**Background**

A toy company sells battery toys through large retail chains, which reopen the price every year. It wants a toy police robot that walks, lights up, makes sounds and fires soft-tipped darts. It is for children from six, played with indoors on smooth floors and tables. This is a cheap product: every piece and every minute of assembly counts.

**Goals**

- Walks forward on its own and covers 1 m of smooth floor within a minute.
- Lights in the head, chest and both shoulders, with sound.
- Arms that a child sets by hand and that stay where they are put; the launcher must be able to aim level.
- Fires three darts one after another without reloading, each at least 0.5 m when aimed level with the robot standing on the floor.
- Walks for at least two hours on one set of cells.

**Constraints**

- 100,000 a year.
- 200 to 260 mm tall; no more than 450 g with cells.
- 4.5 V from common household cells; 2 W on average while walking with lights and sound.
- Stands on a 10° slope with the arms in any position.
- Withstands 15 N at a hand or a foot, 40 N at a hand when the arm is at the end of its travel, and 20 N on the dart release or on a dart.
- Holding the legs while it runs must not damage it.
- ISO 8124-1: the launcher must not fire other objects; a nail of 1.5 mm or thicker must not reach whatever drives the dart. No dart leaves with more than 0.05 J.
- IEC 62115: the cells are reached only with a tool, and the fastener stays with the toy.

The designer's answer:

## What the floor and the child ask for

At about 375 g the robot weighs 3.7 N. With a friction of 0.8 the floor resists at most 3 N, so walking needs little force. The child sets the structure: 15 N sideways at a sole 106 mm below the hip is 1.6 N·m, and 40 N at a fist up to 100 mm from the shoulder axis is 4 N·m.

## Cells

| Three cells | Result |
|---|---|
| AAA, about 0.8 Ah | 0.8 / 0.42 A = 1.9 h: too short |
| AA, about 1.8 Ah | 4 h, 69 g |
| C | about 200 g, which takes the toy to 500 g: too heavy |

AA it is. They lie across the back in a bay 56.2 mm long.

## A walk that never leaves the floor

Lifting a foot would mean balancing on the other, so both feet stay down and shuffle. Each has two rollers, 56 mm apart, that turn forward only. The foot that pushes back locks; the other rolls.

The heel rollers sit 35 mm behind the ankle. With both forearms turned backward the weight lies about 10 mm behind it and 119 mm up: rollers at 26 mm would let the robot tip at atan (16 / 119) = 8°, these at atan (25 / 119) = 12°.

| Leg | Verdict |
|---|---|
| Rigid leg on a straight slide | With a friction of 0.2 and the push 106 mm below, a guide shorter than 2 × 0.2 × 106 = 42 mm jams. With 12 mm of stroke that is 54 mm; the torso is about 45 mm deep there |
| Leg swinging at the hip, foot fixed | The sole tilts 4.3°, which lifts one roller 56 × tan 4.3° = 4.2 mm |
| Swinging leg with a link to the foot | Sole stays level; a link and a pin more for each leg, and one axle for both. Chosen |

Two eccentrics, half a turn apart, have a throw of 1.5 mm and work 20 mm above the hip. The ankle is 80 mm below it, so each foot moves 1.5 × 80 / 20 = 6 mm each way, 12 mm a stroke.

A ratchet of 18 teeth on a 14 mm tyre can lose 2.4 mm a stroke, and 0.3 mm of play at the eccentric another 1.2 mm. At 79 rpm that leaves (12 − 2.4 − 1.2) × 2 × 79 / 60 = 22 mm/s.

## Motor and gears in 20 mm

The thighs and their levers leave about 20 mm for a gearbox between the legs. A 130-size motor is 25 mm long without its shaft, so lying across it would stick out of that box. It stands upright and drives a crown wheel, then three spur stages: 24/8 × 30/10 × 32/10 × 35/10 = 100.8.

- Needed at the crank: 3 N × 80 / 20 × 1.5 mm = 18 mN·m, before joint friction.
- Available: 0.6 mN·m × 100.8 × 0.88⁴ = 36 mN·m.

If a child holds the legs, a spring clutch on the crankshaft slips. Its spring gives about 10 N; on 45° ridges at a radius of 3.1 mm, with friction, that is 10 × 3.1 × 1.5 = 47 mN·m to start, and about 60 at the crest, where the spring is pressed 0.6 mm further.

Each leg hangs on a 3 mm hip axle. Sideways, 1,590 N·mm / 2.65 mm³ = 600 MPa, so the axle is a hardened dowel.

## Arms that stay put

An O-ring on each 12 mm shoulder peg, squeezed 23%, holds the arm. A 35 g arm with its weight 60 mm out needs 21 mN·m; the ring should give about 100. The upper arm swivels on a second ring. The elbow is fixed at 42°, so the forearm points level with the shoulder raised 46° of its 100°.

The shoulder lamp's leads pass through the peg, so a lug stops the arm at 30° back and 100° forward before they twist off.

## Three darts, one trigger

A single spring would need cocking for each shot, and three triggers would need three pivots and buttons in a forearm 36 mm across. I use three barrels with a spring plunger each, and one trigger with three hooks that engage by 0.8, 1.0 and 1.2 mm, so they let go in turn. The hooks sit 14.9 mm ahead of the pivot: 11° of swing moves them 2.8 mm, and what the engagement leaves over allows for flexing.

- Spring: 0.17 N/mm, pressed 2.6 mm at rest and 17.6 mm cocked. That is 3 N and 0.5 × 0.17 × (17.6² − 2.6²) = 26 mJ.
- Barrels are 15.4 mm apart, so the 15 mm cups clear each other.
- A 2 mm bar across each 4.8 mm mouth leaves two windows of 1.4 mm. They keep out a 1.5 mm nail and pass the dart's forked tail.

## Pieces

At 100,000 a year moulds pay for themselves, and all plastic pieces are injection moulded. Shells have walls of 1.5 mm (torso 1.8) and open along one direction, a few with slides. Both sides of the robot share upper arms, levers, links, feet and soles.

| Pieces | Material | Process |
|---|---|---|
| Torso, helmet, shoulder, forearm, leg and foot shells, door, collar | ABS | moulded; collar heat-staked |
| Upper arms, muzzle, right hand, spring plate, swivel caps | ABS | moulded |
| Visor, chest lens, shoulder inserts | PC, smoked | moulded |
| Gearbox, trigger, levers, links, rollers, crown and third gears, clutch hub | acetal | moulded |
| Motor pinion, second and output gears, eccentrics, plungers, pawls | PA6 | moulded |
| Tyres; dart cups; dart shafts | TPE; TPU; clear PC | moulded |
| Crankshaft | steel C10C | cold headed |
| Clutch, dart and trigger springs; cell springs | stainless 304; spring steel | coiled |
| Contacts | brass C260, nickel plated | stamped |
| Board | FR4 | etched, soldered |

Bought: cells, motor, speaker, slide switch, four 3 mm LEDs, O-rings, pins and axles, 32 equal tapping screws and one waisted door screw.

## Wiring

The 0.5 A switch feeds chip, lamps and speaker, and only the gate of the motor's transistor, so it never carries the motor's current. Thin leads run round the gearbox to keyed sockets on one board. Only the four lamps share a plug type, since they have one pin-out.

## Assembly and service

1. Drop the plungers and springs into the muzzle and press on the spring plate: one cartridge. Close forearms and shoulders.
2. Close each foot round its rollers and pawls, pin the link to it, and close the leg round both.
3. Fill the right gearbox half with pins, gears, clutch and motor; screw on the left half. Press on the eccentrics, push the axles through, slide on the legs.
4. Fit contacts, speaker, switch and board to the rear torso. Lay in the chassis, head and arms, and close the chest with five screws from behind.

The same five screws open it for repair. The door needs one screw, whose thread is larger than the door's hole, so it stays with the door.

## Check against the brief

| Target | Verdict |
|---|---|
| 1 m in a minute | 45 s calculated; to be tested |
| Lights, sound | four lamps and one speaker fitted; the board's circuit, sockets and plugs are not drawn yet |
| Arms hold; launcher aims level | level aim met at 46°; ring friction to be tested |
| Three darts in turn, 0.5 m | about 0.9 m at an estimated 5 m/s; to be tested |
| Two hours | about 4 h calculated; to be tested |
| 200 to 260 mm | met: 230 mm |
| 450 g | about 375 g estimated; to be weighed |
| 4.5 V, 2 W | 0.424 A × 4.5 V = 1.91 W, a margin of only 0.09 W, without brakes; to be measured. 2.3 W while the clutch slips |
| 10° slope | missed: facing downhill it can roll away, since the rollers turn freely forward. With both forearms turned backward it tips at about 12°, calculated; to be tested |
| 15 N at hand or foot | hip axle 600 MPa, under half the yield of hardened 100Cr6; upper arm 15 × 95 / 69 = 21 MPa at its ring groove, about half the yield of ABS, with the groove's notch effect still to be worked out; the split shoulder peg, the shells and the axle's seats in the gearbox are to be tested |
| 40 N at the arm's stop | missed: 40 × 95 / 69 = 55 MPa at the upper arm's ring groove, above the yield of ABS, and about 40 MPa on the lug, close to it. Both need larger sections or a stronger plastic before release, then a test |
| 20 N on release or dart | button 20 × 10.5 / 10 = 21 MPa, a third of the yield of acetal. Missed for a loaded dart: pushed sideways, its full shaft takes 20 × 30 / 8.9 = 67 MPa at the muzzle's mouth, about the yield of PC, and the forked tail that begins there takes more. Both must be made stronger, and the dart should stand out less; hooks and dart to be tested |
| Legs held | starts to slip near 50 mN·m; to be tested |
| 1.5 mm nail, other objects | 1.4 mm windows, a margin of only 0.1 mm; to be tested on mouldings. The plunger stops 0.3 mm behind the bar, so it can't strike what lies in front |
| 0.05 J | met: the spring gives 0.026 J from the hook, and 0.5 × 0.17 × (18.9² − 2.6²) = 30 mJ if the plunger is pushed to its end and let go |
| Cells behind a tool, fastener kept | one captive screw; prying, pulling and drops to be tested |
| Low price | not costed; moulds, pieces and assembly time to be priced before release |

Weak spots still open: the hooks differ by only 0.2 mm, so the firing order depends on moulding accuracy; if the tolerances add up to more, the steps must grow. The trigger needs an estimated 6 N with three darts loaded; whether a six-year-old pulls that easily is to be tested; if not, the button needs a longer lever. The first gear mesh has a contact ratio of only 1.18 with all play taken up; whether moulding errors leave it above 1 must be worked out.

The slope I do not accept: before release the toe rollers, which carry nearly all the weight facing downhill, need brakes that together hold more than 3.7 × sin 10° = 0.64 N, or 0.64 × 7 / 2 = 2.2 mN·m each. What rubs on them, how hard it presses and how it wears must be worked out and tried on the slope; the model below has no brakes.

The brakes' drag will take at least 0.64 N × 22 mm/s / 0.88⁴ = 23 mW at the motor's shaft, or about 55 mW from the cells, since the motor gives 0.5 W for 1.2 W. With 14 mA in each lamp the toy would draw 1.98 W and leave only 20, so the lamps' resistors are set for 10 mA, which saves 4 × 4 mA × 4.5 V = 72 mW and leaves about 35 with the brakes.

design.py (build123d, millimetres) builds the pieces and their assembly, and ends with product, the parts list, where each made piece names the folder of its shop programs. Its other words: bodies: what moves as one, the first standing still; joins: how the copies of a body hold; joints: a tree, each at 0 in the pose drawn; stops: copies that meet at the end of a range; loops: pins that close a linkage; couples: gears, screws, belts and cables; followers: pushed along until they touch; rolls: how it runs on the floor; springs: their two ends; cables: drawn only; order: each copy with the way it comes from, and how far; show: about six seconds of the product at work; set: formed after fitting; along: threaded on before the wire is fixed; beside: lies by the product; limbs: a latch, tab or flap that bends as part of its piece; yearly: how many are made in a year; spec: the ratings, loads, sizes and flows of such a product; drives: what moves each axis; tools: tool points with their payload. Part 1 of 3:

FILE: design.py
"""Walking toy police robot with lights, sound and a dart launcher.

One motor turns a crankshaft; two eccentrics swing the legs in opposite phase, a link in each leg keeps
the sole level, and ratchet rollers let each foot roll forward only. The arms are set by hand: each swings
at the shoulder and swivels about its upper arm. Loaded sections are sized for a push of 15 N at a fist or a foot,
the shoulder stops for 40 N at a fist, and the launcher for 20 N on the trigger or a dart.

Every moulding opens along its own Z. Helmet, torso and shoulders: X to the robot's left, Y the height above
the floor, Z forward. Legs and gearbox: X backward, Y the height, Z to the left. Feet: X left, Y backward, Z up.
Forearms: Y from elbow to wrist, Z to their top.
"""
from bisect import bisect
from functools import cache
from itertools import accumulate
from math import acos, atan2, copysign, cos, degrees, hypot, pi, radians, sin, sqrt, tan

from build123d import *


# ---- Mouldings and screws
WALL, RIB, COVE = 1.5, 1.1, 0.75  # COVE: radius of inside corners
DRAFT, SKIN_DRAFT = 0.6, 1.5
LEAN = 3.5  # of steps in a parting, and of the edges that they follow
GATE_POCKET = (2.4, 0.6)  # a pin gate beside a running face is sunk deeper than its vestige stands
PLAY = 0.1  # a side, between mouldings that locate each other
RUN, SLIDE = 0.15, 0.3  # on the diameter of a bearing: steel in plastic, plastic in plastic
LAND = 2.8  # the part of a deep bore that fits and has no draft
SCREW_D, SCREW_L, PILOT_D, PILOT_L, CLEAR_D = 2.3, 8, 1.8, 16, 2.5
BOSS_D, WELL_D, WELL_BOSS_D, SPIGOT_L, SEAT = 5, 4.9, 7.2, 1, 2.4  # SEAT: from the joint to the screw's head
LED_D, LED_L, LED_PITCH, LED_TUBE_D = 3, 4.2, 2.5, 5.2  # T-1 lamp

# ---- Helmet. Rows: height, x from, x to, back, front, fullness
HELMET = [(186.2, -8, 8, -8, 9, 2.2), (187.2, -11.8, 11.8, -12, 14.5, 2.2), (189.5, -14.8, 14.8, -15.5, 17.5, 2.2), (195, -18.6, 18.6, -19.5, 20, 2.2),
          (203, -20.3, 20.3, -21.5, 21, 2.2), (228.6, -20.2, 20.2, -22, 21, 2.1)]
CROWN = 19.6
VISOR = [(16.4, 208.4), (17.6, 204.2), (14.5, 198.7), (13.3, 194), (3.2, 192.3), (2.4, 193.5)]
CHIN = [(2.4, 193.3), (3.8, 187.5)]
VISOR_FLANGE, WING_Y, APRON_Z = [(22, 209.7), (22, 196), (15.7, 193), (3, 191)], 199, 9.5
VISOR_GATE_ROOM = (19.3, 204.3, 3.2, 1.6)  # a notch inside the left ear for the visor's gate: x, height, width, depth
BROW_LINES, CREST_W, CREST_FROM, CROWN_LINE = (210.2, 218), 10, 224.5, 11.5
EAR_Y, EAR_R, EAR_X, EAR_RIBS = 209.5, 7.6, 22.4, (205.5, 207.5, 209.5, 211.5, 213.5)
HELMET_SCREWS = [(-8, 214.5), (8, 214.5)]
VISOR_LAMP = (0, 201, 13.5)
NECK_W, NECK_SEAT, NECK_FLANGE_D, NECK_BORE = 10.5, 183.6, 18, 6

# ---- Torso
TORSO = [(88.7, -4, 4, -4, 4, 2.4), (89.6, -9.5, 9.5, -10, 10, 2.6), (92.5, -15, 15, -15.5, 15.5, 2.8), (98, -21, 21, -20, 19.5, 3), (107, -27, 27, -23, 22.5, 3),
         (119, -31, 31, -24.5, 24.3, 2.8), (130, -32.5, 32.5, -25.5, 24.6, 2.7), (140, -34.6, 34.6, -26.5, 26, 2.7), (153, -36.2, 36.2, -27, 27.5, 2.6),
         (165, -35.3, 35.3, -27, 26, 2.6), (176, -31.8, 31.8, -25, 21.5, 2.6), (183, -28, 28, -20, 16, 2.6), (185.5, -24, 24, -14.5, 12.5, 2.6), (186, -19, 19, -10.5, 10, 2.6)]
TORSO_WALL, TORSO_TOP, TORSO_SIDE = 1.8, 186, 36.4
SHOULDER_Y, STUB_R = 178, 12.3
HIP_CUT = [(45, 119.6), (30, 119.6, 2), (24.6, 111.8, 4), (13.6, 104.8, 7), (11.4, 97, 10), (11.2, 80), (45, 80)]
HIP_LAND, HIP_LAND_X = [(119.2, -1), (119.1, 5, 8), (116.6, 10.6, 8), (112.6, 13.8), (110.4, 16.5)], 21.5  # height and depth at which the wall's inner edge ends bluntly over each hip
FLANK = [(42, 155), (35.8, 152, 3), (32.4, 145, 8), (20.6, 137, 10), (17.2, 131.8), (42, 131.8)]
FLANK_STUD = [(29.6, 133, 0.6), (31.4, 133, 0.6), (32.6, 138, 0.6), (30.8, 138, 0.6)]
BELT_LINES = [(125, 2.4), (129.8, 1.5)]  # height, width
HIP_PANEL = [(13, 118.5), (25, 117.3), (25, 104), (14, 96), (9.2, 96), (10, 101)]
SHIELD = [(6.8, 122.5), (7.6, 111, 6), (4.4, 93.2, 3)]
BUCKLE = [(5.9, 127, 2.5), (4.6, 114.5), (1, 111)]
BUCKLE_STUD = [(-5.2, 124, 1.5), (5.2, 124, 1.5), (0, 116.2, 2)]
BUCKLE_LINE, CHEVRON = 115.3, [(-3.8, 114.2, 0.3), (3.8, 114.2, 0.3), (0, 111.2, 0.5)]
LADDER, LADDER_RUNGS = [(2.7, 108), (2.1, 99)], (101, 103.6, 106.2)
COLLAR = [(8.5, 174.8, 10), (15, 183, 8), (16.2, 193), (27, 193), (25.6, 182, 14), (17.5, 172, 14), (10.4, 166, 2), (12.9, 150.5, 11), (3, 140.8)]
COLLAR_SINK, COLLAR_RISE = 0.7, 0.4
COLLAR_BEAD = [(18.6, 175.4), (20.6, 172.9, 1.6), (11.8, 165.3, 1.5), (14.3, 150.1, 12), (3.6, 139.5)]
COLLAR_PEGS, PEG_D, PEG_HEAD = [(-13.4, 176.6, 16.2), (13.4, 176.6, 16.2), (0, 143.6, 23.6)], 2, (3.4, 0.8)
LENS_Y, LENS_D, LENS_Z, LENS_TOP, LENS_FLANGE, LENS_LAMP = 155, 13.4, 24.3, 30.4, (16, 1.1, 14.6), 0
TORSO_SCREWS = [(-19.2, 175.5), (19.2, 175.5), (-25, 126), (25, 126), (0, 93.6)]
CELL_D, CELL_L, CELL_PITCH = 14.3, 50.3, 14.8  # IEC LR6 (AA)
BAY_Y, BAY_L, BAY_FLOOR, BAY_RIM, DOOR_T = 158.5, 56.2, -11.5, -26.6, 1.5
DOOR_SCREW, DOOR_TABS, TAB_W, TAB_T = (18.5, 132), (-14, 14), 6, 1
DOOR_SCREW_L, WAIST, DOOR_HOLE_D, DOOR_BOSS_END = 12, (1.7, 7), 1.9, -15  # the door's screw is waisted, and stays in a hole smaller than its thread
CONTACT_T, CONTACT_H, CONTACT_W, SLOT_W, SLOT_H = 0.4, 15, 12.6, 0.5, 8
LUG, LUG_HOLE, LUG_FOLD = (3, 5.6), (1.2, -4.1), 60  # each contact's lug passes the bay's floor and is folded over behind it
SOLDER_AT = (1, -2.3)  # where a lead ends on its terminal's lug
DIMPLE_D, DIMPLE_H = 2.4, 0.5  # lower than the lips of the slots, so that only a cell's button reaches it
SPEAKER_Y, SPEAKER_D, SPEAKER_Z = 119, 27, -18
SPEAKER_SLOTS, SPEAKER_TAGS = [(-9, 5), (-6, 8), (-3, 9.5), (0, 10), (3, 9.5), (8.3, 6)], [(-7, 6.5), (-4, 8.7)]
SWITCH_AT, SWITCH_BODY, KNOB, SWITCH_TRAVEL, SWITCH_PINS = (29.8, 141), (4.7, 8.6, 4.4), (5, 2, 2), 2, (-2, 0, 2)  # SS12D07
SWITCH_LEGS, SWITCH_PLAY = (-4.1, 4.1), 0.15  # the legs of the SS12D07's frame
BOARD_AT, BOARD_T, BOARD_HOLES = (-21.8, 151.2, -2.6), 1.2, [(0, -15.8), (0, 15.8)]
BOARD = [(s * x, s * y) for s in (1, -1) for x, y in ((9, -14), (9, 18), (8, 19), (-4, 19))]  # two corners are cut off, for the arm's lug and the leg's yoke
PLUG_PITCH = {"PH": 2, "ZH": 1.5, "PicoBlade": 1.25}  # JST and Molex series
SOCKETS = {  # x, y, series, pins; only the lamps, which have one pin-out, share a plug
    "battery": (-5.2, -9.3, "PH", 2), "speaker": (-6.3, -2.4, "PicoBlade", 3), "visor lamp": (-5.6, 3.7, "ZH", 2), "right lamp": (-5.6, 9.3, "ZH", 2),
    "switch": (5.6, -8.2, "ZH", 3), "motor": (6.3, -1.9, "PicoBlade", 2), "chest lamp": (5.6, 3.7, "ZH", 2), "left lamp": (5.6, 9.3, "ZH", 2)}

# ---- Shoulders and arms, drawn for the left side
SHOULDER = [(145.3, 39.8, 42.8, -2.5, 2.5, 2.2), (146.6, 37.8, 44.8, -6, 6, 2.4), (151, 36.8, 47.4, -10, 10, 2.8), (160, 36.8, 51.6, -14, 14, 3), (172, 36.8, 57, -17, 17, 3),
            (183, 36.8, 60, -17.5, 17.5, 3), (190, 37, 59.8, -15.3, 15.3, 2.8), (195, 40, 56.3, -10, 10, 2.4), (197.6, 46, 50.5, -2.5, 2.5, 2.2)]
LOBE = [(152, 42, 45, -3, 3, 2.2), (156, 41, 50.5, -8, 8, 2.4), (164, 42, 56.2, -11, 11, 2.6), (173, 44, 61.6, -12.5, 12.5, 2.6), (182, 46, 65, -12, 12, 2.6),
        (187.5, 48, 63.6, -9, 9, 2.4), (190.6, 53, 57.5, -2.5, 2.5, 2.2)]
INSERT = [(48.8, 192.6), (54.2, 191), (56.1, 186), (54.2, 175), (50.4, 164.6), (46.8, 161.7), (43.5, 164.4), (41.9, 172), (41.5, 185.5), (43.4, 191)]
INSERT_RINGS, INSERT_FLANGE = [(48.4, 176.5, 3.8), (47.2, 168, 2.8)], (0.9, 7.5)
SHOULDER_LAMP, SHOULDER_SCREWS = (47.5, 185, 10), [(43.2, 155.5), (60.3, 184.2)]
PEG_OD, PEG_BORE, PEG_END, PEG_FLANGE_D, PEG_FLANGE_X = 12, 4.4, 26.4, 13.8, (32.8, 34.2)
RING_X, RING_SEAT, RING_CORD, RING_ROOT = 28.4, 2.8, 1.5, 10  # the ring is squeezed 23%, and lies inboard of the stop, so that its groove carries no torque
STOP_LUG, STOP_BEHIND, ARM_RANGE = [(30.1, 5.8), (30.2, 9.6), (32.9, 10.1), (34.1, 8.8), (34.1, 5.8)], 25, (-30, 100)  # x and radius; degrees of it on the rear half
ELBOW_AT, ARM_SPLAY, ELBOW_BEND, FOREARM_TWIST = (64.5, 146.7), 22, 42, 45
SWIVEL_SET = {1: 0, -1: -8}
SWIVEL_RANGE = {1: (-51.6, 230.7), -1: (-52.1, 249.3)}
BALL_UP, BALL_R, STEM_R, ELBOW_FLARE = 22, 8.2, (7, 5.5), (10.2, 3.6)
SWIVEL_AT, SWIVEL_W, SWIVEL_CAP, ARM_TOP, ARM_BORE = 29.7, 3, (14.8, 7.45), 33, 7.4
TENON_W, TENON_FLANGE, ELBOW_WALL = 8, (11.5, 1.9), 2.1
LEFT_FOREARM = [(10.5, 0), (15, 4.5), (17.8, 14), (18.2, 26), (16.6, 41)]  # radius, place
RIGHT_FOREARM = [(10.5, 0), (14.3, 4.5), (16.8, 15), (16.2, 27), (12.4, 40)]
WRIST, LEFT_CUFF_R, RIGHT_CUFF_R = 49, 18.3, 13
DISC_Y, DISC_R, DISC_RISE, DISC_RIM = 25, 6.2, 1.8, 1.5
DISC_DISH = 0.2  # no deeper than the mould strips
SPINE, ELBOW_TAB = [(-5, 2), (0, 2), (0, 27.6), (2.6, 30.1), (2.6, 40.8), (-5, 40.8)], (2.2, 5.2, 2.2)
STRIPE = [(-3.2, 3), (-1.6, 3), (-1.6, 28.2), (1, 30.7), (1, 40), (-1.6, 40), (-1.6, 31.8), (-3.2, 29.8)]
GAUNTLET, WRIST_TAB = [(-5, 5, 1), (5, 5, 1), (6.5, 19, 1), (3, 22, 1), (3, 36, 1), (-3, 36, 1), (-3, 22, 1), (-6.5, 19, 1)], (8, 12, 32, 37.5)
FOREARM_SCREWS = {"left": [(13.2, 10.6), (-14.4, 26)], "right": [(0, 12), (-8.5, 34)]}  # all but the last
FIST = {"left": (25.5, 24.5, 22), "right": (19, 17.6, 18)}  # width, thickness, length
FIST_EDGE, HAND_FLANGE, HAND_RIM, KNUCKLE = {"left": 1, "right": 1.7}, 1.5, 0.9, 2.1
BORES, BORE_D = [(-7.7, 5.1), (7.7, 5.1), (0, -8.3)], (4.8, 5.2)  # further apart than a dart's cup is wide; at the mouth and at the back
GUARD_W, GUARD_L = 2, 2.4  # a bar across each mouth leaves two windows of 1.4, too narrow for the 1.5 mm nail of ISO 8124-1
MUZZLE_CORES, POSTS = [(0, 0.6, 7.4), (0, 8.4, 5), (-10, 0, 2.6), (10, 0, 2.6)], [(-7.2, -4.4), (7.2, -4.4)]
POST_D, POST_PEG, POST_BORE = 6, (4.4, 4.5), 2.4  # two shouldered posts of the spring plate are pressed into the muzzle
POST_WEB, POST_WEB_H = [(3.2, -10.9), (6.4, -4.6), (7.8, -4.6), (3.9, -12.1)], 5.5  # it ties the posts round the third spring
STROKE, OVERTRAVEL, PLUNGER_D, COLLAR_D, COLLAR_T, TAIL_D, PLUNGER_L = 15, 1.3, 4.5, 7.4, 1.5, 3, 20
PLATE_Y, PLATE_EAR, CRADLE_X, PLATE_SEAT = 20.5, (14, 2.5), 11.3, (9.6, 10.3)
TRIGGER_Y, TRIGGER_PIN_D, TRIGGER_SWING, FINGER_T, FINGER_W, HOOK_DEPTHS = 16, 2.4, 11, 0.9, 2.6, (0.8, 1, 1.2)
CROSS_BAR_H = 3  # the bar that carries the two side fingers is deep, so that the drag on a hook doesn't twist it
FINGER_ROOT, FINGER_KNEES = 2.65, (22.3, 27.6)  # a finger starts so near its plunger's axis, and steps out round the collar
BUTTON, TRIGGER_SPRING_AT, PAD_T = (3.2, 6.4, 11.4, 19.5), (4.2, 9.5, 8.5), 1.4
DART_D, DART_L, CUP_D, CUP_H = 4.5, 55, 15, 9
DART_SLOT, DART_BOW, DART_NECK, DART_BARB = (2.2, 20), (0.35, 9), 2.6, 3.4  # each prong of the tail bows out by so much, so far from its end, gently enough to pass between guard and bore
DARTS_AT = [(78 + k * (CUP_D + 2), 14) for k in range(3)]

# ---- Legs, drawn for the left side. Rows: height, front, back, inner side, outer side, fullness
THIGH = [(66.5, -15, 14, 17.5, 40.5, 2.6), (70, -18.5, 16.5, 14.5, 43, 2.6), (73.5, -21.2, 18.3, 12.3, 44.9, 2.6), (78, -21.3, 18.5, 12, 44.8, 2.6), (88, -20.3, 18.5, 12.2, 43, 2.7),
         (100, -18.3, 17.7, 12.5, 40.5, 2.7), (107, -15.3, 15.3, 14.5, 38.8, 2.6), (112, -11, 11, 19, 36.8, 2.4), (115.3, -6, 6, 23, 33.8, 2.2), (116.3, -2.5, 2.5, 25, 30, 2.2)]
SHIN = [(10, -22.5, 23, 8.7, 51.5, 2.6), (26, -24, 24, 8.5, 51.8, 2.6), (38, -23.5, 22.5, 9.7, 50.3, 2.6), (47, -21.5, 20.5, 10.8, 46.8, 2.6), (54, -19.8, 19, 11.6, 44.2, 2.6),
        (61, -20.8, 18.5, 12.2, 44.6, 2.6), (65, -21.2, 18.4, 12.5, 44.4, 2.6), (69, -18, 16.5, 14.8, 42.3, 2.6), (73, -14.5, 13.5, 18, 39.5, 2.6)]
THIGH_PAD = [(80.5, -6, 6, 0, 43.5, 4), (81.3, -8, 8, 0, 46, 4), (84, -9, 9, 0, 47.4, 4), (96, -9, 9, 0, 45, 4), (107.5, -8, 8, 0, 42.4, 4), (110.6, -6.5, 6.5, 0, 40, 4), (111.6, -4.5, 4.5, 0, 36, 4)]
SEAM_KNEE, SEAM_TOP = (72, 29.5), (116, 26.5)  # height, distance from the middle
KNEE_Y, KNEE_R, KNEE_FACES, ANKLE_R, ANKLE_FACES = 69.5, 7, (10.2, 46.3), 11.5, (5.8, 54.6)
ARCH = [(-40, 39.5), (-22, 39.5, 4), (-17, 25, 10), (-10, 14.6, 6), (10, 14.6, 6), (17, 25, 10), (21, 35.5, 3), (40, 35.5), (40, 0), (-40, 0)]
ARCH_LAND, ARCH_LAND_X = [(28, 16), (32, 17), (36.5, 20.2, 8), (38.3, 24, 6), (38.7, 29.5), (38.3, 35, 6), (36.5, 39.3, 8), (32, 42.8), (28, 44)], -16  # height and distance from the middle at which the wall's inner edge ends bluntly over the instep
SHIN_LINES, ANKLE_NOTCHES = (42.6, 54.6), (0, 45, 90, 135, 180)
LEG_SCREWS = [(-17, 49.3), (2.5, 48), (0, 89.5)]
HIP_Y, ANKLE_Y, FOOT_X = 106, 26, 30
LINK_OFFSET, LINK_T, LINK_W, LINK_EYE_D, LINK_HUB, AXLE_D, AXLE_L = (11, -5), 3.2, 4.8, 6.2, 4.4, 3, 70
LINK_NOSE, LINK_FUNNEL, LINK_POCKET_PLAY = 4.5, 1, 0.2  # the link's hub lies in a pocket of the leg, and its funnel finds the axle anywhere in it
ANKLE_PIN_L, LINK_PIN_L, ANKLE_PAD_X = 45, 32, 16.8
LEVER_Z, LEVER_T, LEVER_HUB_D, LEVER_HUB_END, LEVER_KEY_Y, LEVER_KEY_END = 10.25, 1.8, 6.6, 24, 98.6, 19
YOKE_T, YOKE_SIDE, KEEPER = 2.8, 3.3, (6.8, 114.2, 115.6)  # KEEPER: width, from and to

# ---- Feet. Rows: place from toe to heel, x from, x to, bottom, top, fullness
FOOT_SEAM, SOLE_Z, TOE, HEEL = 7, 1, 21, 16
SHOE = [(-44, -25.5, 25.5, -3, 30, 2.3), (-19, -26, 26, -3, 26, 2.3), (-14, -26, 26, -3, 18, 2.4), (-8, -25.7, 25.7, -3, 14.4, 2.6), (45, -24, 24, -3, 14, 2.6)]
INSTEP = [(-30, -17, 17, 0, 35.5, 2.6), (0, -17.5, 17.5, 0, 37, 2.6), (26.4, -17.5, 17.5, 0, 31, 2.6), (44.4, -17.5, 17.5, 0, 31, 2.6)]
INSTEP_TAB, INSTEP_TAB_Z = [(7.4, -27.5, 1), (7.4, -19, 1)], 35.2
FOOT_BAND = [(0, -35, 0), (14, -34, 20), (30, -20), (30, -15), (13, -28.4, 20), (0, -29, 0)]
TOE_PATCH, TOE_CAP = [(7.6, -32), (6, -39.6)], [(15.5, -39), (19.5, -27.5, 2), (23, -23.5, 1), (32, -23.5), (32, -39)]
FOOT_SCREWS = [(0, -33, 11), (0, 4.6, 16)]  # x, y, height of the joint
ROLLER_YS, TYRE_D, TYRE_W, ROLLER_SEAT_D, ROLLER_W, ROLLER_AXLE = (-21, 35), 14, 3.6, 8, 11.6, (2, 16)
TYRE_STRETCH, SEAT_RIBS = 0.5, 6
RATCHET_TEETH, RATCHET_R, RATCHET_W, PAWL_AT, PAWL_TIP_ANGLE, PAWL_PIN_D = 18, (4.6, 5.5), 3.4, (4, 9.3), 110, 2
ROLLER_GATE = (3, 30)  # radius, and angle between two ribs
CHEEK_X, CHEEK_T, PAWL_LIFT = 6.1, 1.4, 12  # a tooth lifts a pawl by 6 degrees

# ---- Gearbox, 100.8 to 1
MODULE, PRESSURE, SHIFT, BACKLASH = 0.5, 20, 0.3, 0.1
MOTOR_TEETH, CROWN_TEETH, PINION_TEETH, SECOND_TEETH, THIRD_TEETH, OUTPUT_TEETH = 8, 24, 10, 30, 32, 35
CRANK_AT, THROW, ECCENTRIC_D, ECCENTRIC_T = (0, 126), 1.5, 8, 3.8
CROWN_AT, SECOND_BEARING, MOTOR_Y = (-2, 139.6), 205, 152.6
MOTOR_SIZE, MOTOR_SHAFT, MOTOR_TAGS, MOTOR_PINION_L = (20.1, 15.1, 25), (2, 9.4), (-4, 4), 3.8  # 130-size can
MOTOR_BOSSES = (6.15, 1.7), (9.9, 2.3)
BOX_IN, BOX_OUT, GEAR_PIN, PIN_FLOOR, PIN_CAP_D = 8.5, 10, (2, 20), -9, 3.8
BOX_EDGE, SOCKET_SLOT, AXLE_SEAT, WHEEL_GATE = 1.5, 0.3, 7, (3.6, 0)
GEARBOX = [(9.8, 179.3, 2.3), (-13.8, 179.3, 2.3), (-13.8, 147, 2), (-21.4, 143, 7), (-22, 114.6, 10), (-7.5, 114.6, 2), (-5, 99.5, 3), (14.6, 97.4, 3.4), (14.6, 105, 3), (11, 109, 3), (11, 130, 8), (9.8, 134, 5)]
GEARBOX_SCREWS, GEARBOX_PEGS, GEARBOX_PEG_D = [(4.4, 113.4), (-16.4, 148.8), (-16.4, 171)], (147, 168), 4
SADDLE_W, SADDLE_GUSSET, FOOT_PROP_Y = 8.6, 7, 101.5
CROWN_R, CROWN_Z, SECOND_Z, THIRD_Z, OUTPUT_Z = (5.7, 6.7), (-4.2, -2.75, 4.8, 8.3), (2.4, 5.8, 8.3), (-1.6, 2.8, 5.3), (-1, 1.8)
CROWN_LAND, CROWN_FLOAT, MOTOR_PLAY = 7, 0.05, 0.05  # with both plays taken up, the contact ratio of the first mesh is 1.18
CROWN_TOOTH, CROWN_TOOTH_H = [(0.5, 0.15), (0.74, 0.12)], 1.05  # half its width at foot and top, inside and outside
CLUTCH_TEETH, CLUTCH_R, CLUTCH_RISE, SHAFT_COLLAR = 6, (2.2, 4), 0.6, (5, 7.1, 8.3)

# ---- Worked out
CRANK_ARM = CRANK_AT[1] - HIP_Y
STRIDE = degrees(atan2(THROW, CRANK_ARM))
LEG_L = (HIP_Y - ANKLE_Y) / cos(radians(STRIDE))
LINK_AXLE_AT = (LINK_OFFSET[0], HIP_Y + LINK_OFFSET[1])
BAY_H = 3 * CELL_PITCH
CELL_YS = [BAY_Y + k * CELL_PITCH for k in (-1, 0, 1)]
CELL_Z = BAY_FLOOR - CELL_D / 2 - PLAY
JOURNAL_BORE = PEG_OD + SLIDE
MUZZLE_BACK = WRIST - WALL - PLAY - HAND_FLANGE
GUARD_TOP = WRIST - MUZZLE_BACK + FIST["left"][2] - KNUCKLE - 0.3
FAR = 60
SPRINGS = {  # wire, outer diameter, working coils, free length, fitted length
    "clutch": (0.6, 4.6, 3.5, 7.3, SHAFT_COLLAR[1] - OUTPUT_Z[1]),
    "dart": (0.35, 4.6, 10, 25, MUZZLE_BACK - COLLAR_T - PLATE_Y - WALL),
    "trigger": (0.4, 3.7, 7, 12.6, TRIGGER_SPRING_AT[2] - PAD_T / 2),
    "cell": (0.45, 4.4, 4, 7.2, BAY_L - 2 * CONTACT_T - DIMPLE_H - CELL_L)}


# ---- Shapes that the pieces share
def polar(r, angle, at=(0, 0)):
    return at[0] + r * cos(radians(angle)), at[1] + r * sin(radians(angle))


def flipped(points):
    return [(-p[0], *p[1:]) for p in reversed(points)]


def both(half):
    """A symmetric outline from its right half."""
    return [p for p in half if p[0]] + flipped([p for p in half if p[0]])


def box(x0, x1, y0, y1, r=0):
    return [(x0, y0, r), (x1, y0, r), (x1, y1, r), (x0, y1, r)]


def diamond(width):
    return [polar(width / sqrt(2), a) for a in (0, 90, 180, 270)]


def outline(points, z=0, grow=0, smooth=False):
    """A closed wire through corners (x, y, radius) at height z, moved outward by grow."""
    spots = [Vector(p[0], p[1], z) for p in points]
    trios = lambda v: zip(v[-1:] + v[:-1], v, v[1:] + v[:1])
    turn = copysign(1, sum(b.cross(c).Z for _, b, c in trios(spots)))
    moved = []
    for a, b, c in trios(spots):
        m, n = ((q - p).normalized().cross(Vector(0, 0, turn)) for p, q in ((a, b), (b, c)))
        moved.append(b + (m + n) * (grow / (1 + m.dot(n))))
    if smooth:
        return Wire([Edge.make_spline(moved, periodic=True)])
    corners = []
    for (a, b, c), p in zip(trios(moved), points):
        u, v = (a - b).normalized(), (c - b).normalized()
        r = max(p[2] + grow * turn * copysign(1, v.cross(u).Z), 0.2) if len(p) > 2 and p[2] else 0
        half = acos(u.dot(v)) / 2
        corners.append((b + u * (r / tan(half)), b + (u + v).normalized() * (r / sin(half) - r), b + v * (r / tan(half))) if r else (b,))
    edges = []
    for this, after in zip(corners, corners[1:] + corners[:1]):
        if len(this) > 1:
            edges.append(Edge.make_three_point_arc(*this))
        edges.append(Edge.make_line(this[-1], after[0]))
    return Wire(edges)


def pad(points, z0, z1, draft=DRAFT, grow=0, smooth=False):
    """A prism that has the given outline at z0 and widens by draft toward z1."""
    if not draft:
        return Solid.extrude(Face(outline(points, z0, grow, smooth)), (0, 0, z1 - z0))
    return Solid.make_loft([outline(points, z0, grow, smooth), outline(points, z1, grow + abs(z1 - z0) * tan(radians(draft)), smooth)], ruled=True)


def split_pad(points, half, draft=-DRAFT):
    """A prism that has the given outline in the parting at Z = 0 and tapers to both sides."""
    return pad(points, 0, half, draft) + pad(points, 0, -half, draft)


def peg(at, d, z0, z1, draft=DRAFT):
    """A round of diameter d at z0 that widens by draft toward z1."""
    base = Plane((at[0], at[1], z0), x_dir=(0.6, 0.8, 0), z_dir=(0, 0, z1 - z0))
    if not draft:
        return Solid.make_cylinder(d / 2, abs(z1 - z0), base)
    return Solid.make_cone(d / 2, d / 2 + abs(z1 - z0) * tan(radians(draft)), abs(z1 - z0), base)


def turned(profile, on=Plane.XY):
    """A solid turned about the plane's normal from corners (radius, place, corner radius)."""
    return on * Solid.revolve(Plane.XZ * Face(outline(profile)), 360, Axis.Z)


def along_x(y=0, z=0, side=1):
    return Plane((0, y, z), x_dir=(0, 0, -side), z_dir=(1, 0, 0))


def along_y(x=0, z=0, side=1):
    return Plane((x, 0, z), x_dir=(0, 0, -side), z_dir=(0, 1, 0))


def rod(on, d, a, b):
    return Solid.make_cylinder(d / 2, b - a, on.offset(a))


def across_y(points, y0, y1, draft=0, grow=0):
    """A prism along Y of corners (x, z)."""
    return Plane.XZ * pad(points, -y0, -y1, draft, grow)


def past(level, side):
    """All that lies on the other side of a flat parting."""
    return pad(box(-300, 300, -300, 300), level, level - side * 100, 0)


def domed(row, depth):
    """Rows that close a body as a dome, ending at the row's place."""
    v, u0, u1, w0, w1, n, mid = row
    u = (u0 + u1) / 2
    return [(v + depth * (1 - sqrt(1 - f * f)), u + (u0 - u) * f, u + (u1 - u) * f, mid + (w0 - mid) * f, mid + (w1 - mid) * f, n, mid)
            for f in (0.12, 0.2, 0.3, 0.4, 0.5, 0.6, 0.7, 0.8, 0.87, 0.93, 0.97, 0.99, 1)]


def even(rows, step):
    """Rows at even steps, on curves that pass through the given ones and never overshoot them."""
    steps = [hypot(b[0] - a[0], max(abs(q - p) for p, q in zip(a[1:5], b[1:5]))) for a, b in zip(rows, rows[1:])]
    rates = [[(q - p) / h for p, q in zip(a, b)] for a, b, h in zip(rows, rows[1:], steps)]
    slopes = [rates[0], *([2 * p * q / (p + q) if p * q > 0 else 0 for p, q in zip(a, b)] for a, b in zip(rates, rates[1:])), rates[-1]]
    out, count = [], round(sum(steps) / step)
    for i in range(count + 1):
        s, k = i * sum(steps) / count, 0
        while k < len(steps) - 1 and s > steps[k]:
            s, k = s - steps[k], k + 1
        t, h = s / steps[k], steps[k]
        out.append([(1 + 2 * t) * (1 - t) ** 2 * a + t * (1 - t) ** 2 * h * p + t * t * (3 - 2 * t) * b + t * t * (t - 1) * h * q
                    for a, b, p, q in zip(rows[k], rows[k + 1], slopes[k], slopes[k + 1])])
    return out


def arch_points(row, side, tilt, over, count=14):
    """Evenly spaced points on one half of a row's section, which begins a little past the parting and leans in for draft."""
    v, u0, u1, w0, w1, n, mid = row
    base, half = mid - side * over, (u1 - u0) / 2
    high = (w1 if side > 0 else w0) - base
    lean = tan(radians(SKIN_DRAFT)) * abs(high)
    fine = []
    for k in range(121):
        t = pi * (1 - cos(pi * k / 120)) / 2
        rise = abs(sin(t)) ** (2 / n) if 0 < k < 120 else 0
        fine.append(Vector(u0 + half + (half - lean * rise) * copysign(abs(cos(t)) ** (2 / n), cos(t)), v + tilt * lean * rise, base + high * rise))
    run = [0, *accumulate((b - a).length for a, b in zip(fine, fine[1:]))]
    spots = [(bisect(run, s := run[-1] * k / count) - 1, s) for k in range(1, count)]
    return [fine[0], *(fine[i] + (fine[i + 1] - fine[i]) * ((s - run[i]) / (run[i + 1] - run[i])) for i, s in spots), fine[-1]]


def arch(points, side, tilt):
    ways = [Vector(-tan(radians(SKIN_DRAFT)), way * tilt, way * side) * (a - b).length for way, a, b in ((1, *points[:2]), (-1, *points[-2:]))]
    return Wire([Edge.make_spline(points, ways, parameters=list(range(len(points))), scale=False), Edge.make_line(points[-1], points[0])])


@cache
def laid(rows, mid, start, end, step):
    rows = [(*r, mid(r[0]) if callable(mid) else mid) for r in rows]
    return even((domed(rows[0], start) if start else rows[:1]) + rows[1:-1] + (domed(rows[-1], -end)[::-1] if end else rows[-1:]), step)


def row_at(rows, y, mid=0, start=0, end=0):
    fine = laid(tuple(rows), mid, start, end, 0.25)
    k = min(max(bisect([r[0] for r in fine], y), 1), len(fine) - 1)
    t = min(max((y - fine[k - 1][0]) / (fine[k][0] - fine[k - 1][0]), 0), 1)
    return [a + (b - a) * t for a, b in zip(fine[k - 1], fine[k])]


@cache
def net(rows, side, mid, start, end, step, over):
    """The points of a sculpted half body, each with its outward normal."""
    rows = laid(rows, mid, start, end, step)
    grid = [arch_points(r, side, 0.6 - 1.2 * i / (len(rows) - 1), over) for i, r in enumerate(rows)]
    near = lambda line, k: line[min(k + 1, len(line) - 1)] - line[max(k - 1, 0)]
    across = lambda line, k: near(line, k) if 0 < k < len(line) - 1 else Vector(0, 0, side * (-1 if k else 1))
    return [[(p, near([g[j] for g in grid], i).cross(across(line, j)).normalized() * side) for j, p in enumerate(line)] for i, line in enumerate(grid)]


def skin(rows, side, inset=0, mid=0, start=0, end=0, step=3.5, over=0.7):
    """Half of a smooth body lofted along Y, on one side of Z = mid; inset moves its face inward.
    start, end: depth of a dome there; over: how far it runs past the parting."""
    lines, wires, slope = net(tuple(rows), side, mid, start, end, step, over), [], tan(radians(SKIN_DRAFT))
    for i, line in enumerate(lines):
        points = [p - n * inset for p, n in line]
        for j in (0, -1):
            points[j] = Vector(points[j].X, points[j].Y, line[j][0].Z - side * 0.12 * inset)
        tilt = (0.6 - 1.2 * i / (len(lines) - 1)) * slope
        if i in (0, len(lines) - 1):
            level = sum(p.Y for p in points) / len(points)
            points = [Vector(p.X, level + tilt * abs(p.Z - points[0].Z), p.Z) for p in points]
        wires.append(arch(points, side, tilt))
    return Solid.make_loft(wires)


def groove(rows, side, y, width, depth, mid=0, **ends):
    """The cutter of a V-groove that runs round a sculpted half body at height y."""
    wires = []
    for dy, inset in ((-width, -depth), (0, depth), (width, -depth)):
        v, u0, u1, w0, w1, n, level = row_at(rows, y + dy, mid, **ends)
        wires.append(arch(arch_points((v, u0 + inset, u1 - inset, w0 + inset, w1 - inset, n, level), side, 0, 2), side, 0))
    return pad(box(-FAR, FAR, y - 0.9 * width, y + 0.9 * width), level - side * 1.6, level + side * FAR, 0) - Solid.make_loft(wires, ruled=True)


def draped(points, rows, side, lift, spread, mid=0, **ends):
    """A prism whose wall slopes where it passes lift above a sculpted face: narrowing outward for a relief (spread > 0), widening for a recess."""
    def height(p):
        _, u0, u1, w0, w1, n, _ = row_at(rows, p.Y, mid, **ends)
        return mid + ((w1 if side > 0 else w0) - mid) * max(1 - abs((2 * p.X - u0 - u1) / (u1 - u0)) ** n, 0) ** (1 / n)

    def wire(grow, level):
        edges = zip(outline(points, 0, grow).edges(), outline(points).edges())
        return Wire([Edge.make_spline([(e @ t) + (0, 0, level(g @ t)) for t in (0, 1 / 3, 2 / 3, 1)], parameters=[0, 1, 2, 3]) for e, g in edges])

    return Solid.make_loft([wire(spread + copysign(0.35, spread), lambda p: mid - side * 6), wire(spread, lambda p: height(p) + side * (lift - 1.1)),
                            wire(-spread, lambda p: height(p) + side * (lift + 1.1)), wire(-spread - copysign(0.45, spread), lambda p: mid + side * 40)], ruled=True)


# ---- Outer forms; an inset gives the room inside, or the face of a relief
def helmet_skin(side, inset=0):
    return skin(HELMET, side, inset, end=CROWN)


@cache
def helmet_outside(side):
    with BuildPart() as helmet:
        add(helmet_skin(side))
        add([groove(HELMET, side, y, 1.3, 0.4, end=CROWN) for y in BROW_LINES[side < 0:]], mode=Mode.SUBTRACT)
        lines = [pad(box(s * CROWN_LINE - 0.5, s * CROWN_LINE + 0.5, BROW_LINES[1] + 1.2, 232), -side * 2, side * 30, 0) for s in (1, -1)]
        add(Part(lines) - helmet_skin(side, 0.4), mode=Mode.SUBTRACT)
        add(helmet_skin(side, -1.3) & pad(box(-CREST_W / 2, CREST_W / 2, CREST_FROM if side > 0 else BROW_LINES[1] + 1.2, 235), side * 25, -side * 2))
        if side > 0:
            add(helmet_skin(side, -1) & draped(both(CHIN), HELMET, 1, 0.5, 0.6, end=CROWN))
        ear = turned([(0, 16), (EAR_R, 16), (EAR_R, EAR_X - 0.6, 1.6), (1, EAR_X), (0, EAR_X)], along_x(EAR_Y, 0, side))
        ear -= [pad(box(EAR_X - 1.3, 30, y - 0.35, y + 0.35), side * 3, side * 12) for y in EAR_RIBS]
        add([ear, ear.mirror(Plane.YZ)])
    return helmet.part


def stub(side, inset=0):
    """The left shoulder's barrel on the torso."""
    r, x = STUB_R - inset, TORSO_SIDE - inset
    return turned([(0, 14), (r - 5, 14), (r + 0.5, x - 0.45, 2.6 - inset / 2), (0, x + 0.2)], along_x(SHOULDER_Y, 0, side))


def torso_skin(side, inset=0):
    return skin(TORSO, side, inset, step=4)


@cache
def torso_form(side, inset=0):
    return torso_skin(side, inset) + [stub(side, inset), stub(side, inset).mirror(Plane.YZ)]


def chest_plane(y, rise):
    """The place of a flat relief that stands rise above the front of the torso at height y."""
    low, here, high = (row_at(TORSO, y + dy)[4] for dy in (-4, 0, 4))
    return Pos(0, y, here + rise) * Rot(degrees(atan2(high - low, 8)), 0, 0) * Pos(0, -y)


@cache
def torso_outside(side):
    with BuildPart() as torso:
        add(torso_form(side))
        add([groove(TORSO, side, y, w, 0.6) for y, w in BELT_LINES], mode=Mode.SUBTRACT)
        if side > 0:
            panels = [draped(p, TORSO, 1, -0.3, -0.9) for p in (FLANK, HIP_PANEL)]
            add(Part(panels + [p.mirror(Plane.YZ) for p in panels]) - torso_skin(1, 0.7), mode=Mode.SUBTRACT)
            add(torso_skin(1, -0.4) & Part([pad(p, 18, 1.5) for p in (FLANK_STUD, flipped(FLANK_STUD))]))
            add(torso_skin(1, -0.9) & draped(both(SHIELD), TORSO, 1, 0.45, 0.9))
            for points, rise, depth in ((both(BUCKLE), 1.3, 3), (BUCKLE_STUD, 1.9, 1.9), (CHEVRON, 1.8, 0.7)):
                add(chest_plane(120, rise) * pad(points, 0, -depth, 25, -0.3))
            add(chest_plane(120, 0.95) * pad(box(-4, 4, BUCKLE_LINE - 0.2, BUCKLE_LINE + 0.2), 0, 0.45, 25), mode=Mode.SUBTRACT)
            add(chest_plane(103.5, 0.2) * pad(both(LADDER), 0, 2, 30, -0.3), mode=Mode.SUBTRACT)
            add([chest_plane(103.5, 0.8) * pad(box(-1, 1, y - 0.45, y + 0.45), 0, -0.8, 25) for y in LADDER_RUNGS])
            add(torso_skin(1, -0.6) & draped(both(COLLAR_BEAD), TORSO, 1, 0.3, 0.9))
            add(pad(both(COLLAR), -2, 32, 0.3, PLAY) - torso_form(1, COLLAR_SINK), mode=Mode.SUBTRACT)
    return torso.part


def shoulder_skin(side, inset=0):
    return skin(SHOULDER, side, inset, step=3)


@cache
def shoulder_form(side, inset=0):
    return shoulder_skin(side, inset) + skin(LOBE, side, inset, step=3, over=1.2)


def forearm_profile(hand, inset):
    """Half the section of a forearm: a barrel, and its cuff."""
    rows = [Vector(r, y) for r, y in (LEFT_FOREARM if hand == "left" else RIGHT_FOREARM)]
    guide = Edge.make_spline(rows)
    curve = [guide @ (k / 10) + (guide % (k / 10)).cross(Vector(0, 0, -inset)) for k in range(11)]
    curve[0] = Vector(rows[0].X - inset * 0.4, inset)
    a, end = curve[-1], WRIST - inset
    if hand == "left":
        lip = Vector(a.X - 0.6, end)
        cuff = [Edge.make_three_point_arc(a, (LEFT_CUFF_R - inset, (a.Y + end) / 2), lip)]
    else:
        lip = Vector(RIGHT_CUFF_R - inset, end)
        cuff = Wire.make_polygon([a, a + (0.5, 0.5), lip], close=False).edges()
    return Face(Wire([Edge.make_spline(curve), *cuff, *Wire.make_polygon([lip, (0, end + 0.4), (0, inset - 0.3), curve[0]], close=False).edges()]))


@cache
def forearm_form(hand, side, inset=0, disc=True):
    barrel = Solid.revolve(forearm_profile(hand, inset).rotate(Axis.Y, side * 90), 360, Axis.Y)
    return barrel + forearm_disc(hand, side, inset) if disc else barrel


def forearm_disc(hand, side, inset):
    top = max(r for r, _ in (LEFT_FOREARM if hand == "left" else RIGHT_FOREARM)) + DISC_RISE - inset
    rim, floor = DISC_R - DISC_RIM, top - DISC_DISH
    face = [(0.8, top), (0, top)] if inset else [(rim, top), (rim - 0.4, floor), (0, floor)]
    boss = turned([(0, 10), (DISC_R - inset, 10), (DISC_R - inset, top - 0.3, 0.7), *face], along_x(DISC_Y, 0, side))
    return boss if hand == "left" else boss.mirror(Plane.YZ)


def seam(y):
    """How far the parting of a leg lies from the robot's middle at height y."""
    return SEAM_KNEE[1] + max(y - SEAM_KNEE[0], 0) * (SEAM_TOP[1] - SEAM_KNEE[1]) / (SEAM_TOP[0] - SEAM_KNEE[0])


def past_seam(side, shift=0):
    """All that lies on the other side of a leg's parting."""
    line = [(y, seam(y) + side * shift) for y in (-FAR, SEAM_KNEE[0], 3 * FAR)]
    return Plane.YZ * pad([*line, (3 * FAR, -side * 150), (-FAR, -side * 150)], -100, 100, 0)


def leg_disc(y, r, face, side, inset):
    r, face = r - inset, face - side * inset
    root = face - side * 9
    return turned([(0, root), (r + 0.3, root), (r, face - side * 1.4), (r - 2.4 + inset / 2, face), (0, face)], Plane((0, y, 0), x_dir=(0, 1, 0), z_dir=(0, 0, 1)))


def shin_skin(side, inset=0):
    return skin(SHIN, side, inset, seam, step=2.5)


@cache
def leg_form(side, inset=0):
    """side 1: the outer half; -1: the inner."""
    with BuildPart() as leg:
        add(shin_skin(side, inset))
        if not inset:
            add([groove(SHIN, side, y, 1.4, 0.5, seam) for y in SHIN_LINES], mode=Mode.SUBTRACT)
        add(skin(THIGH, side, inset, seam, step=2.5, over=1.2))
        add(leg_disc(KNEE_Y, KNEE_R, KNEE_FACES[side > 0], side, inset))
        ankle = (HIP_Y - LEG_L, ANKLE_R, ANKLE_FACES[side > 0], side)
        add(leg_disc(*ankle, inset))
        if not inset:
            notch = pad(box(ANKLE_R - 3.4, ANKLE_R + 1, -0.5, 0.5), ankle[2] - side * 1.5, ankle[2] + side, 10)
            add(Part([Pos(0, ankle[0]) * Rot(0, 0, a) * notch for a in ANKLE_NOTCHES]) - leg_disc(*ankle, 0.4), mode=Mode.SUBTRACT)
        if side > 0:
            add(skin([(*r[:3], 33, *r[4:]) for r in THIGH_PAD], 1, inset, 33, step=2.5))
    return leg.part


def shoe_skin(side, inset=0):
    return skin(SHOE, side, inset, FOOT_SEAM, TOE, HEEL, step=3)


@cache
def foot_form(inset=0):
    tab = pad(both(INSTEP_TAB), INSTEP_TAB_Z - inset, 24 - inset, 12, -inset - 1)
    return shoe_skin(1, inset) + skin(INSTEP, 1, inset, FOOT_SEAM, 14, 9, over=1.2) + tab


@cache
def foot_outside():
    with BuildPart() as foot:
        add(foot_form())
        add(draped(both(TOE_PATCH), SHOE, 1, -0.25, -0.8, FOOT_SEAM, start=TOE, end=HEEL) - shoe_skin(1, 0.5), mode=Mode.SUBTRACT)
        add(shoe_skin(1, -0.6) & pad(both(FOOT_BAND), 34, 5))
        add(shoe_skin(1, -0.9) & Part([pad(p, 24, 4) for p in (TOE_CAP, flipped(TOE_CAP))]))
    return foot.part


@cache
def sole_form(inset=0):
    return skin([(*r[:4], 19, 2.8) for r in SHOE], -1, inset, FOOT_SEAM, TOE, HEEL) - past(SOLE_Z + inset, 1)


# ---- Features that the shells share
def nut_boss(at, side, level=0):
    return peg(at, BOSS_D, level - side * 2, level + side * 40) - peg(at, PILOT_D + 0.14, level - side * 3, level + side * PILOT_L, -DRAFT)


def spigot(at, side, level=0):
    """The end of a screw boss, which enters the other half and locates it."""
    r, p = BOSS_D / 2 - 0.05, PILOT_D / 2 + 0.08
    return turned([(p, -0.4), (p, SPIGOT_L - 0.3), (p + 0.3, SPIGOT_L), (r - 0.3, SPIGOT_L), (r, SPIGOT_L - 0.3), (r, -0.4)], Plane((*at, level), z_dir=(0, 0, -side)))


def well_boss(at, side, level=0):
    return peg(at, WELL_BOSS_D, level - side * 2, level + side * 40)


def well(at, side, level=0):
    """Socket for the spigot, screw hole, and the well that the head lies in."""
    r, c, w = BOSS_D / 2 + 0.05, CLEAR_D / 2, WELL_D / 2
    return turned([(0, -3), (r, -3), (r, SPIGOT_L), (c, SPIGOT_L), (c, SEAT), (w, SEAT), (w + 0.4, 40), (0, 40)], Plane((*at, level), z_dir=(0, 0, side)))


def lamp_tube(at):
    """A holder on the back of a lens, into which a lamp is glued up to its rim."""
    x, y, z = at
    return peg((x, y), LED_TUBE_D, z, z + 12, 1)


def lamp_bore(at):
    r = LED_D / 2 + 0.04
    return turned([(0, -1), (r + 0.25, -1), (r + 0.25, 0), (r, 0.3), (r, LAND), (r - 0.3, LED_L + 0.2), (0, LED_L + 0.2)], Plane(at))


def lead_in_bore(at, d, z0, z1, land=20):
    """A bore with a chamfer at both mouths; it fits for land from z0, and opens with draft beyond."""
    r, end = d / 2, abs(z1 - z0)
    relief = [(r, land), (r + 0.05, land + 0.1), (r + 0.05 + (end - land) * tan(radians(DRAFT)), end - 0.3)] if end > land + 1 else [(r, end - 0.3)]
    mouth = relief[-1][0] + 0.3
    return turned([(0, -1), (r + 0.3, -1), (r + 0.3, 0), (r, 0.3), *relief, (mouth, end), (mouth, end + 1), (0, end + 1)], Plane((*at, z0), z_dir=(0, 0, z1 - z0)))


def blind_bore(at, d, floor, mouth):
    side = copysign(1, mouth - floor)
    return lead_in_bore(at, d, floor - side * 0.4, mouth, LAND + 0.4) - past(floor, side)


def gate_pocket(at, face):
    """In an end face that looks toward +Z."""
    return peg(at, GATE_POCKET[0], face - GATE_POCKET[1], face + 1, 5)


def wall_rib(points, side, start=-1):
    """A rib from start to the shell's wall."""
    return pad(points, side * start, side * 32)


# ---- Head
def helmet_half(side):
    with BuildPart() as half:
        add(helmet_outside(side))
        if side > 0:
            inside = [nut_boss(p, side) for p in HELMET_SCREWS]
        else:
            stop = box(16, 21, VISOR_LAMP[1] + 2, VISOR_LAMP[1] + 2 + RIB)  # behind the visor's wings
            inside = [well_boss(p, side) for p in HELMET_SCREWS] + [wall_rib(p, side) for p in (stop, flipped(stop))]
        add(helmet_skin(side, WALL) - inside, mode=Mode.SUBTRACT)
        add(across_y(diamond(NECK_W), NECK_SEAT - 0.8, HELMET[0][0] + 0.9))
        add(rod(along_y(0, 0, side), NECK_FLANGE_D, NECK_SEAT - 3, NECK_SEAT) & pad(box(-12, 12, NECK_SEAT - PLAY - WALL, NECK_SEAT - PLAY), 0, side * 12, -DRAFT))
        add([past(0, side), rod(along_y(0, 0, side), NECK_BORE, NECK_SEAT - 3, TORSO_TOP + 4)], mode=Mode.SUBTRACT)
        if side > 0:
            x, y, wide, deep = VISOR_GATE_ROOM
            add([pad(both(VISOR), 24, 1), pad(box(x - 2, x, y - wide / 2, y + wide / 2, 0.4), deep, -1)], mode=Mode.SUBTRACT)
            add([spigot(p, side) for p in HELMET_SCREWS])
        else:
            add([well(p, side) for p in HELMET_SCREWS], mode=Mode.SUBTRACT)
    return half.part


def make_helmet_front():
    return helmet_half(1)


def make_helmet_rear():
    return helmet_half(-1)

def make_visor():
    with BuildPart() as visor:
        add(helmet_skin(1, 0.3) & pad(both(VISOR), 24, 3, grow=-PLAY))
        add(helmet_skin(1, WALL + 0.15) & pad(both(VISOR_FLANGE), 24, 0.05))
        add(helmet_skin(1, WALL + 1.3) - lamp_tube(VISOR_LAMP), mode=Mode.SUBTRACT)
        add([lamp_bore(VISOR_LAMP), pad(box(-25, 25, 185, WING_Y), APRON_Z, -2, LEAN)], mode=Mode.SUBTRACT)
    return visor.part


# ---- Torso
def shoulder_stops():
    """Two blocks of the rear half, which the faces of the arm's lug meet flat: raised, in the parting; swung back, on a slope."""
    a, b, r, flange = RING_X, TORSO_SIDE, PEG_OD / 2 + 0.2, PEG_FLANGE_D / 2 + 0.2
    z, far = polar(STUB_R, 270 + ARM_RANGE[0] - STOP_BEHIND)
    slope = Plane.YZ * pad([(SHOULDER_Y, 0), (SHOULDER_Y + 2 * far, 2 * z), (SHOULDER_Y + 2 * far, -40), (SHOULDER_Y, -40)], 0, 40, 0)
    room = turned([(0, a - 2), (r, a - 2), (r, PEG_FLANGE_X[0] - 0.3), (flange, PEG_FLANGE_X[0] - 0.2), (flange, b + 2), (0, b + 2)], along_x(SHOULDER_Y, 0, -1))
    raised = [(a, r), (PEG_FLANGE_X[0] - 0.3, r), (PEG_FLANGE_X[0] - 0.2, flange), (b, flange), (b, 15), (a, 15)]
    return [wall_rib([(x, SHOULDER_Y + y) for x, y in raised], -1, 0), (wall_rib(box(a, b, SHOULDER_Y + far, SHOULDER_Y - 2.4), -1) & slope) - room]


def saddle(y, side):
    """A blade for one of the gearbox's pegs; the long ones of the front half have a gusset."""
    x = BOX_OUT + 0.35
    blade = wall_rib(box(x, x + (1.2 if side > 0 else 1.6), y - SADDLE_W / 2, y + SADDLE_W / 2), side)
    ends = ((1.6, 0.5, GEARBOX_PEG_D / 2 + 0.6), (1.6 + SADDLE_GUSSET, 0.8, 30))
    return blade + Solid.make_loft([outline(box(x + 0.5, x + w, y - t, y + t), z) for w, t, z in ends], ruled=True) if side > 0 else blade


def gearbox_prop(side):
    """Ribs in the pelvis that back the gearbox beside the hip axle, so that a push on a foot has the gearbox's whole height as its lever."""
    y, top = FOOT_PROP_Y, FOOT_PROP_Y + RIB
    if side < 0:
        return [wall_rib(box(-BOX_IN, BOX_IN, y, top), side, max(p[0] for p in GEARBOX) + PLAY)]
    (x0, y0, _), (x1, y1, _) = GEARBOX[5:7]
    face = PLAY - x0 - (x1 - x0) * (top - y0) / (y1 - y0)
    return [wall_rib(box(-BOX_IN, BOX_IN, y, top), side, face), *(wall_rib(box(x - RIB / 2, x + RIB / 2, y - 2.5, top + 2.5), side, face + 1) for x in (-5.5, 5.5))]


def switch_box(grow=0):
    (x, y), (w, h, _) = SWITCH_AT, SWITCH_BODY
    return box(x - w / 2 - grow, x + w / 2 + grow, y - h / 2 - grow, y + h / 2 + grow)


def knob_slot():
    return box(SWITCH_AT[0], 45, SWITCH_AT[1] - (KNOB[1] + SWITCH_TRAVEL) / 2 - 0.3, SWITCH_AT[1] + (KNOB[1] + SWITCH_TRAVEL) / 2 + 0.3)


def torso_ribs(side):
    """What the halves have inside: saddles and props for the gearbox, shoulder bearings with their stops, the neck's seat and the switch's pocket."""
    left = [saddle(y, side) for y in GEARBOX_PEGS]
    left.append(wall_rib(box(RING_X - RING_SEAT / 2, RING_X + RING_SEAT / 2, SHOULDER_Y - 7.6, SHOULDER_Y + 15), side))
    left.append(wall_rib(box(BOX_OUT - 0.2, BOX_OUT + 3, 85, LEVER_KEY_Y - 4.2), side))  # closes the tip of the pelvis
    keeper = LEVER_Z + YOKE_T + 0.5  # keeps the leg on its axle
    left.append(wall_rib(box(keeper, keeper + KEEPER[0], *KEEPER[1:]), side))
    if side < 0:
        left += shoulder_stops()
    x, y = SWITCH_AT
    frame = wall_rib(box(x - 3.7, x + 8, y - 5.7, y + 5.7), side) - pad(box(x - 1.8, x + 9, y - 3.8, y + 3.8), -side * 2, side * 33, -DRAFT)
    return left + [r.mirror(Plane.YZ) for r in left] + gearbox_prop(side) + [frame, wall_rib(box(-11, 11, NECK_SEAT, TORSO_TOP + 2), side)]


def torso_openings(side):
    x, y = SWITCH_AT
    cuts = [past(0, side), across_y(diamond(NECK_W + 0.15), NECK_SEAT - 1, TORSO_TOP + 3)]
    cuts += [pad(p, -side, side * 30) for p in (HIP_CUT, flipped(HIP_CUT))]
    land = [(h, side * z, *r) for h, z, *r in (*HIP_LAND, (HIP_Y, HIP_LAND[-1][1]), (HIP_Y, -1))]
    cuts += [Plane.YZ * pad(land, s * HIP_LAND_X, s * FAR, 0) for s in (1, -1)]
    cuts += [rod(along_x(SHOULDER_Y, 0, side), JOURNAL_BORE, a, a + 12) for a in (PEG_END - 1, -PEG_END - 11)]
    cuts += [rod(along_x(h, 0, side), GEARBOX_PEG_D + 0.1, -BOX_OUT - 2.5, BOX_OUT + 2.5) for h in GEARBOX_PEGS]
    tags = box(x - 5, x - 1, y - SWITCH_BODY[1] / 2 - SWITCH_PLAY, y + SWITCH_BODY[1] / 2 + SWITCH_PLAY)  # for the switch's terminals and frame legs
    cuts += [pad(p, -side * 0.5, side * depth, 0) for p, depth in ((switch_box(SWITCH_PLAY), SWITCH_BODY[2] / 2 + PLAY), (knob_slot(), KNOB[2] / 2 + 0.2), (tags, 1))]
    return cuts


def make_torso_front():
    lens = (0, LENS_Y)
    with BuildPart() as half:
        add(torso_outside(1))
        inside = torso_ribs(1) + [nut_boss(p, 1) for p in TORSO_SCREWS]
        inside += [peg(p[:2], BOSS_D - 0.4, p[2], 30) for p in COLLAR_PEGS] + [peg(lens, LENS_FLANGE[0] + 2.4, LENS_Z - 1.2, 30)]
        add(torso_form(1, TORSO_WALL) - inside, mode=Mode.SUBTRACT)
        add(torso_openings(1), mode=Mode.SUBTRACT)
        seat = peg(lens, LENS_FLANGE[0] + 0.2, LENS_Z, 32) & pad(box(-LENS_FLANGE[2] / 2, LENS_FLANGE[2] / 2, 0, 200), 20, 33, 0, PLAY)
        add([seat, peg(lens, LENS_D - 1, 20, 31, 0), *(peg(p[:2], PEG_D + 0.3, p[2] - 1, 32, -DRAFT) for p in COLLAR_PEGS)], mode=Mode.SUBTRACT)
        add([spigot(p, 1) for p in TORSO_SCREWS])
    return half.part


def bay_outline(grow=0):
    return box(-BAY_L / 2 - grow, BAY_L / 2 + grow, BAY_Y - BAY_H / 2 - grow, BAY_Y + BAY_H / 2 + grow, grow + 0.3)


def contact_spans(s):
    """From and to, in height, of the terminal and the bridge at the left (1) or right (-1) end of the bay."""
    ys = CELL_YS[::-s]
    return [(min(span) - CONTACT_W / 2, max(span) + CONTACT_W / 2) for span in (ys[:1], ys[1:])]


def lug_at(bridge):
    """Where a contact's lug lies across it; a terminal's is at its edge, clear of the shoulder's bearing."""
    return 0 if bridge else (LUG[0] - CONTACT_W) / 2


def lug_slots(reach=0):
    """Where the contacts' lugs pass the bay's floor."""
    x, half = BAY_L / 2 - CONTACT_T - 0.15, LUG[0] / 2 + 0.15
    places = [(s, sum(span) / 2 + s * lug_at(bridge)) for s in (1, -1) for bridge, span in enumerate(contact_spans(s))]
    return [pad(box(s * x, s * (x + 1.2), y - half, y + half), BAY_FLOOR + WALL + 1, BAY_FLOOR - 0.3 - reach, 0) for s, y in places]


def door_slots(reach=3):
    top = BAY_Y + BAY_H / 2
    return [pad(box(x - TAB_W / 2 - 0.2, x + TAB_W / 2 + 0.2, top - 1, top + reach), BAY_RIM, BAY_RIM + TAB_T + 0.2, 0) for x in DOOR_TABS]


def bay_room():
    """The battery bay, less the ribs whose slots take the contacts."""
    room = pad(bay_outline(), BAY_FLOOR, BAY_RIM - 4)
    for s in (1, -1):
        end = lambda depth, y0, y1: box(s * (BAY_L / 2 - depth), s * (BAY_L / 2 + 0.5 * (depth > SLOT_W)), y0, y1)
        ys = sorted([BAY_Y - BAY_H / 2 - 2, BAY_Y + BAY_H / 2 + 2, *(y for span in contact_spans(s) for y in span)])
        room -= [pad(end(SLOT_W + 1, a - 1, b + 1), BAY_FLOOR - SLOT_H, BAY_FLOOR + 1) for a, b in zip(ys[::2], ys[1::2])]
        room += [pad(end(SLOT_W, a - 0.05, b + 0.05), BAY_FLOOR, BAY_FLOOR - SLOT_H - 0.5) for a, b in contact_spans(s)]
    return room


def board_posts():
    return [(BOARD_AT[0] + x, BOARD_AT[1] + y) for x, y in BOARD_HOLES]
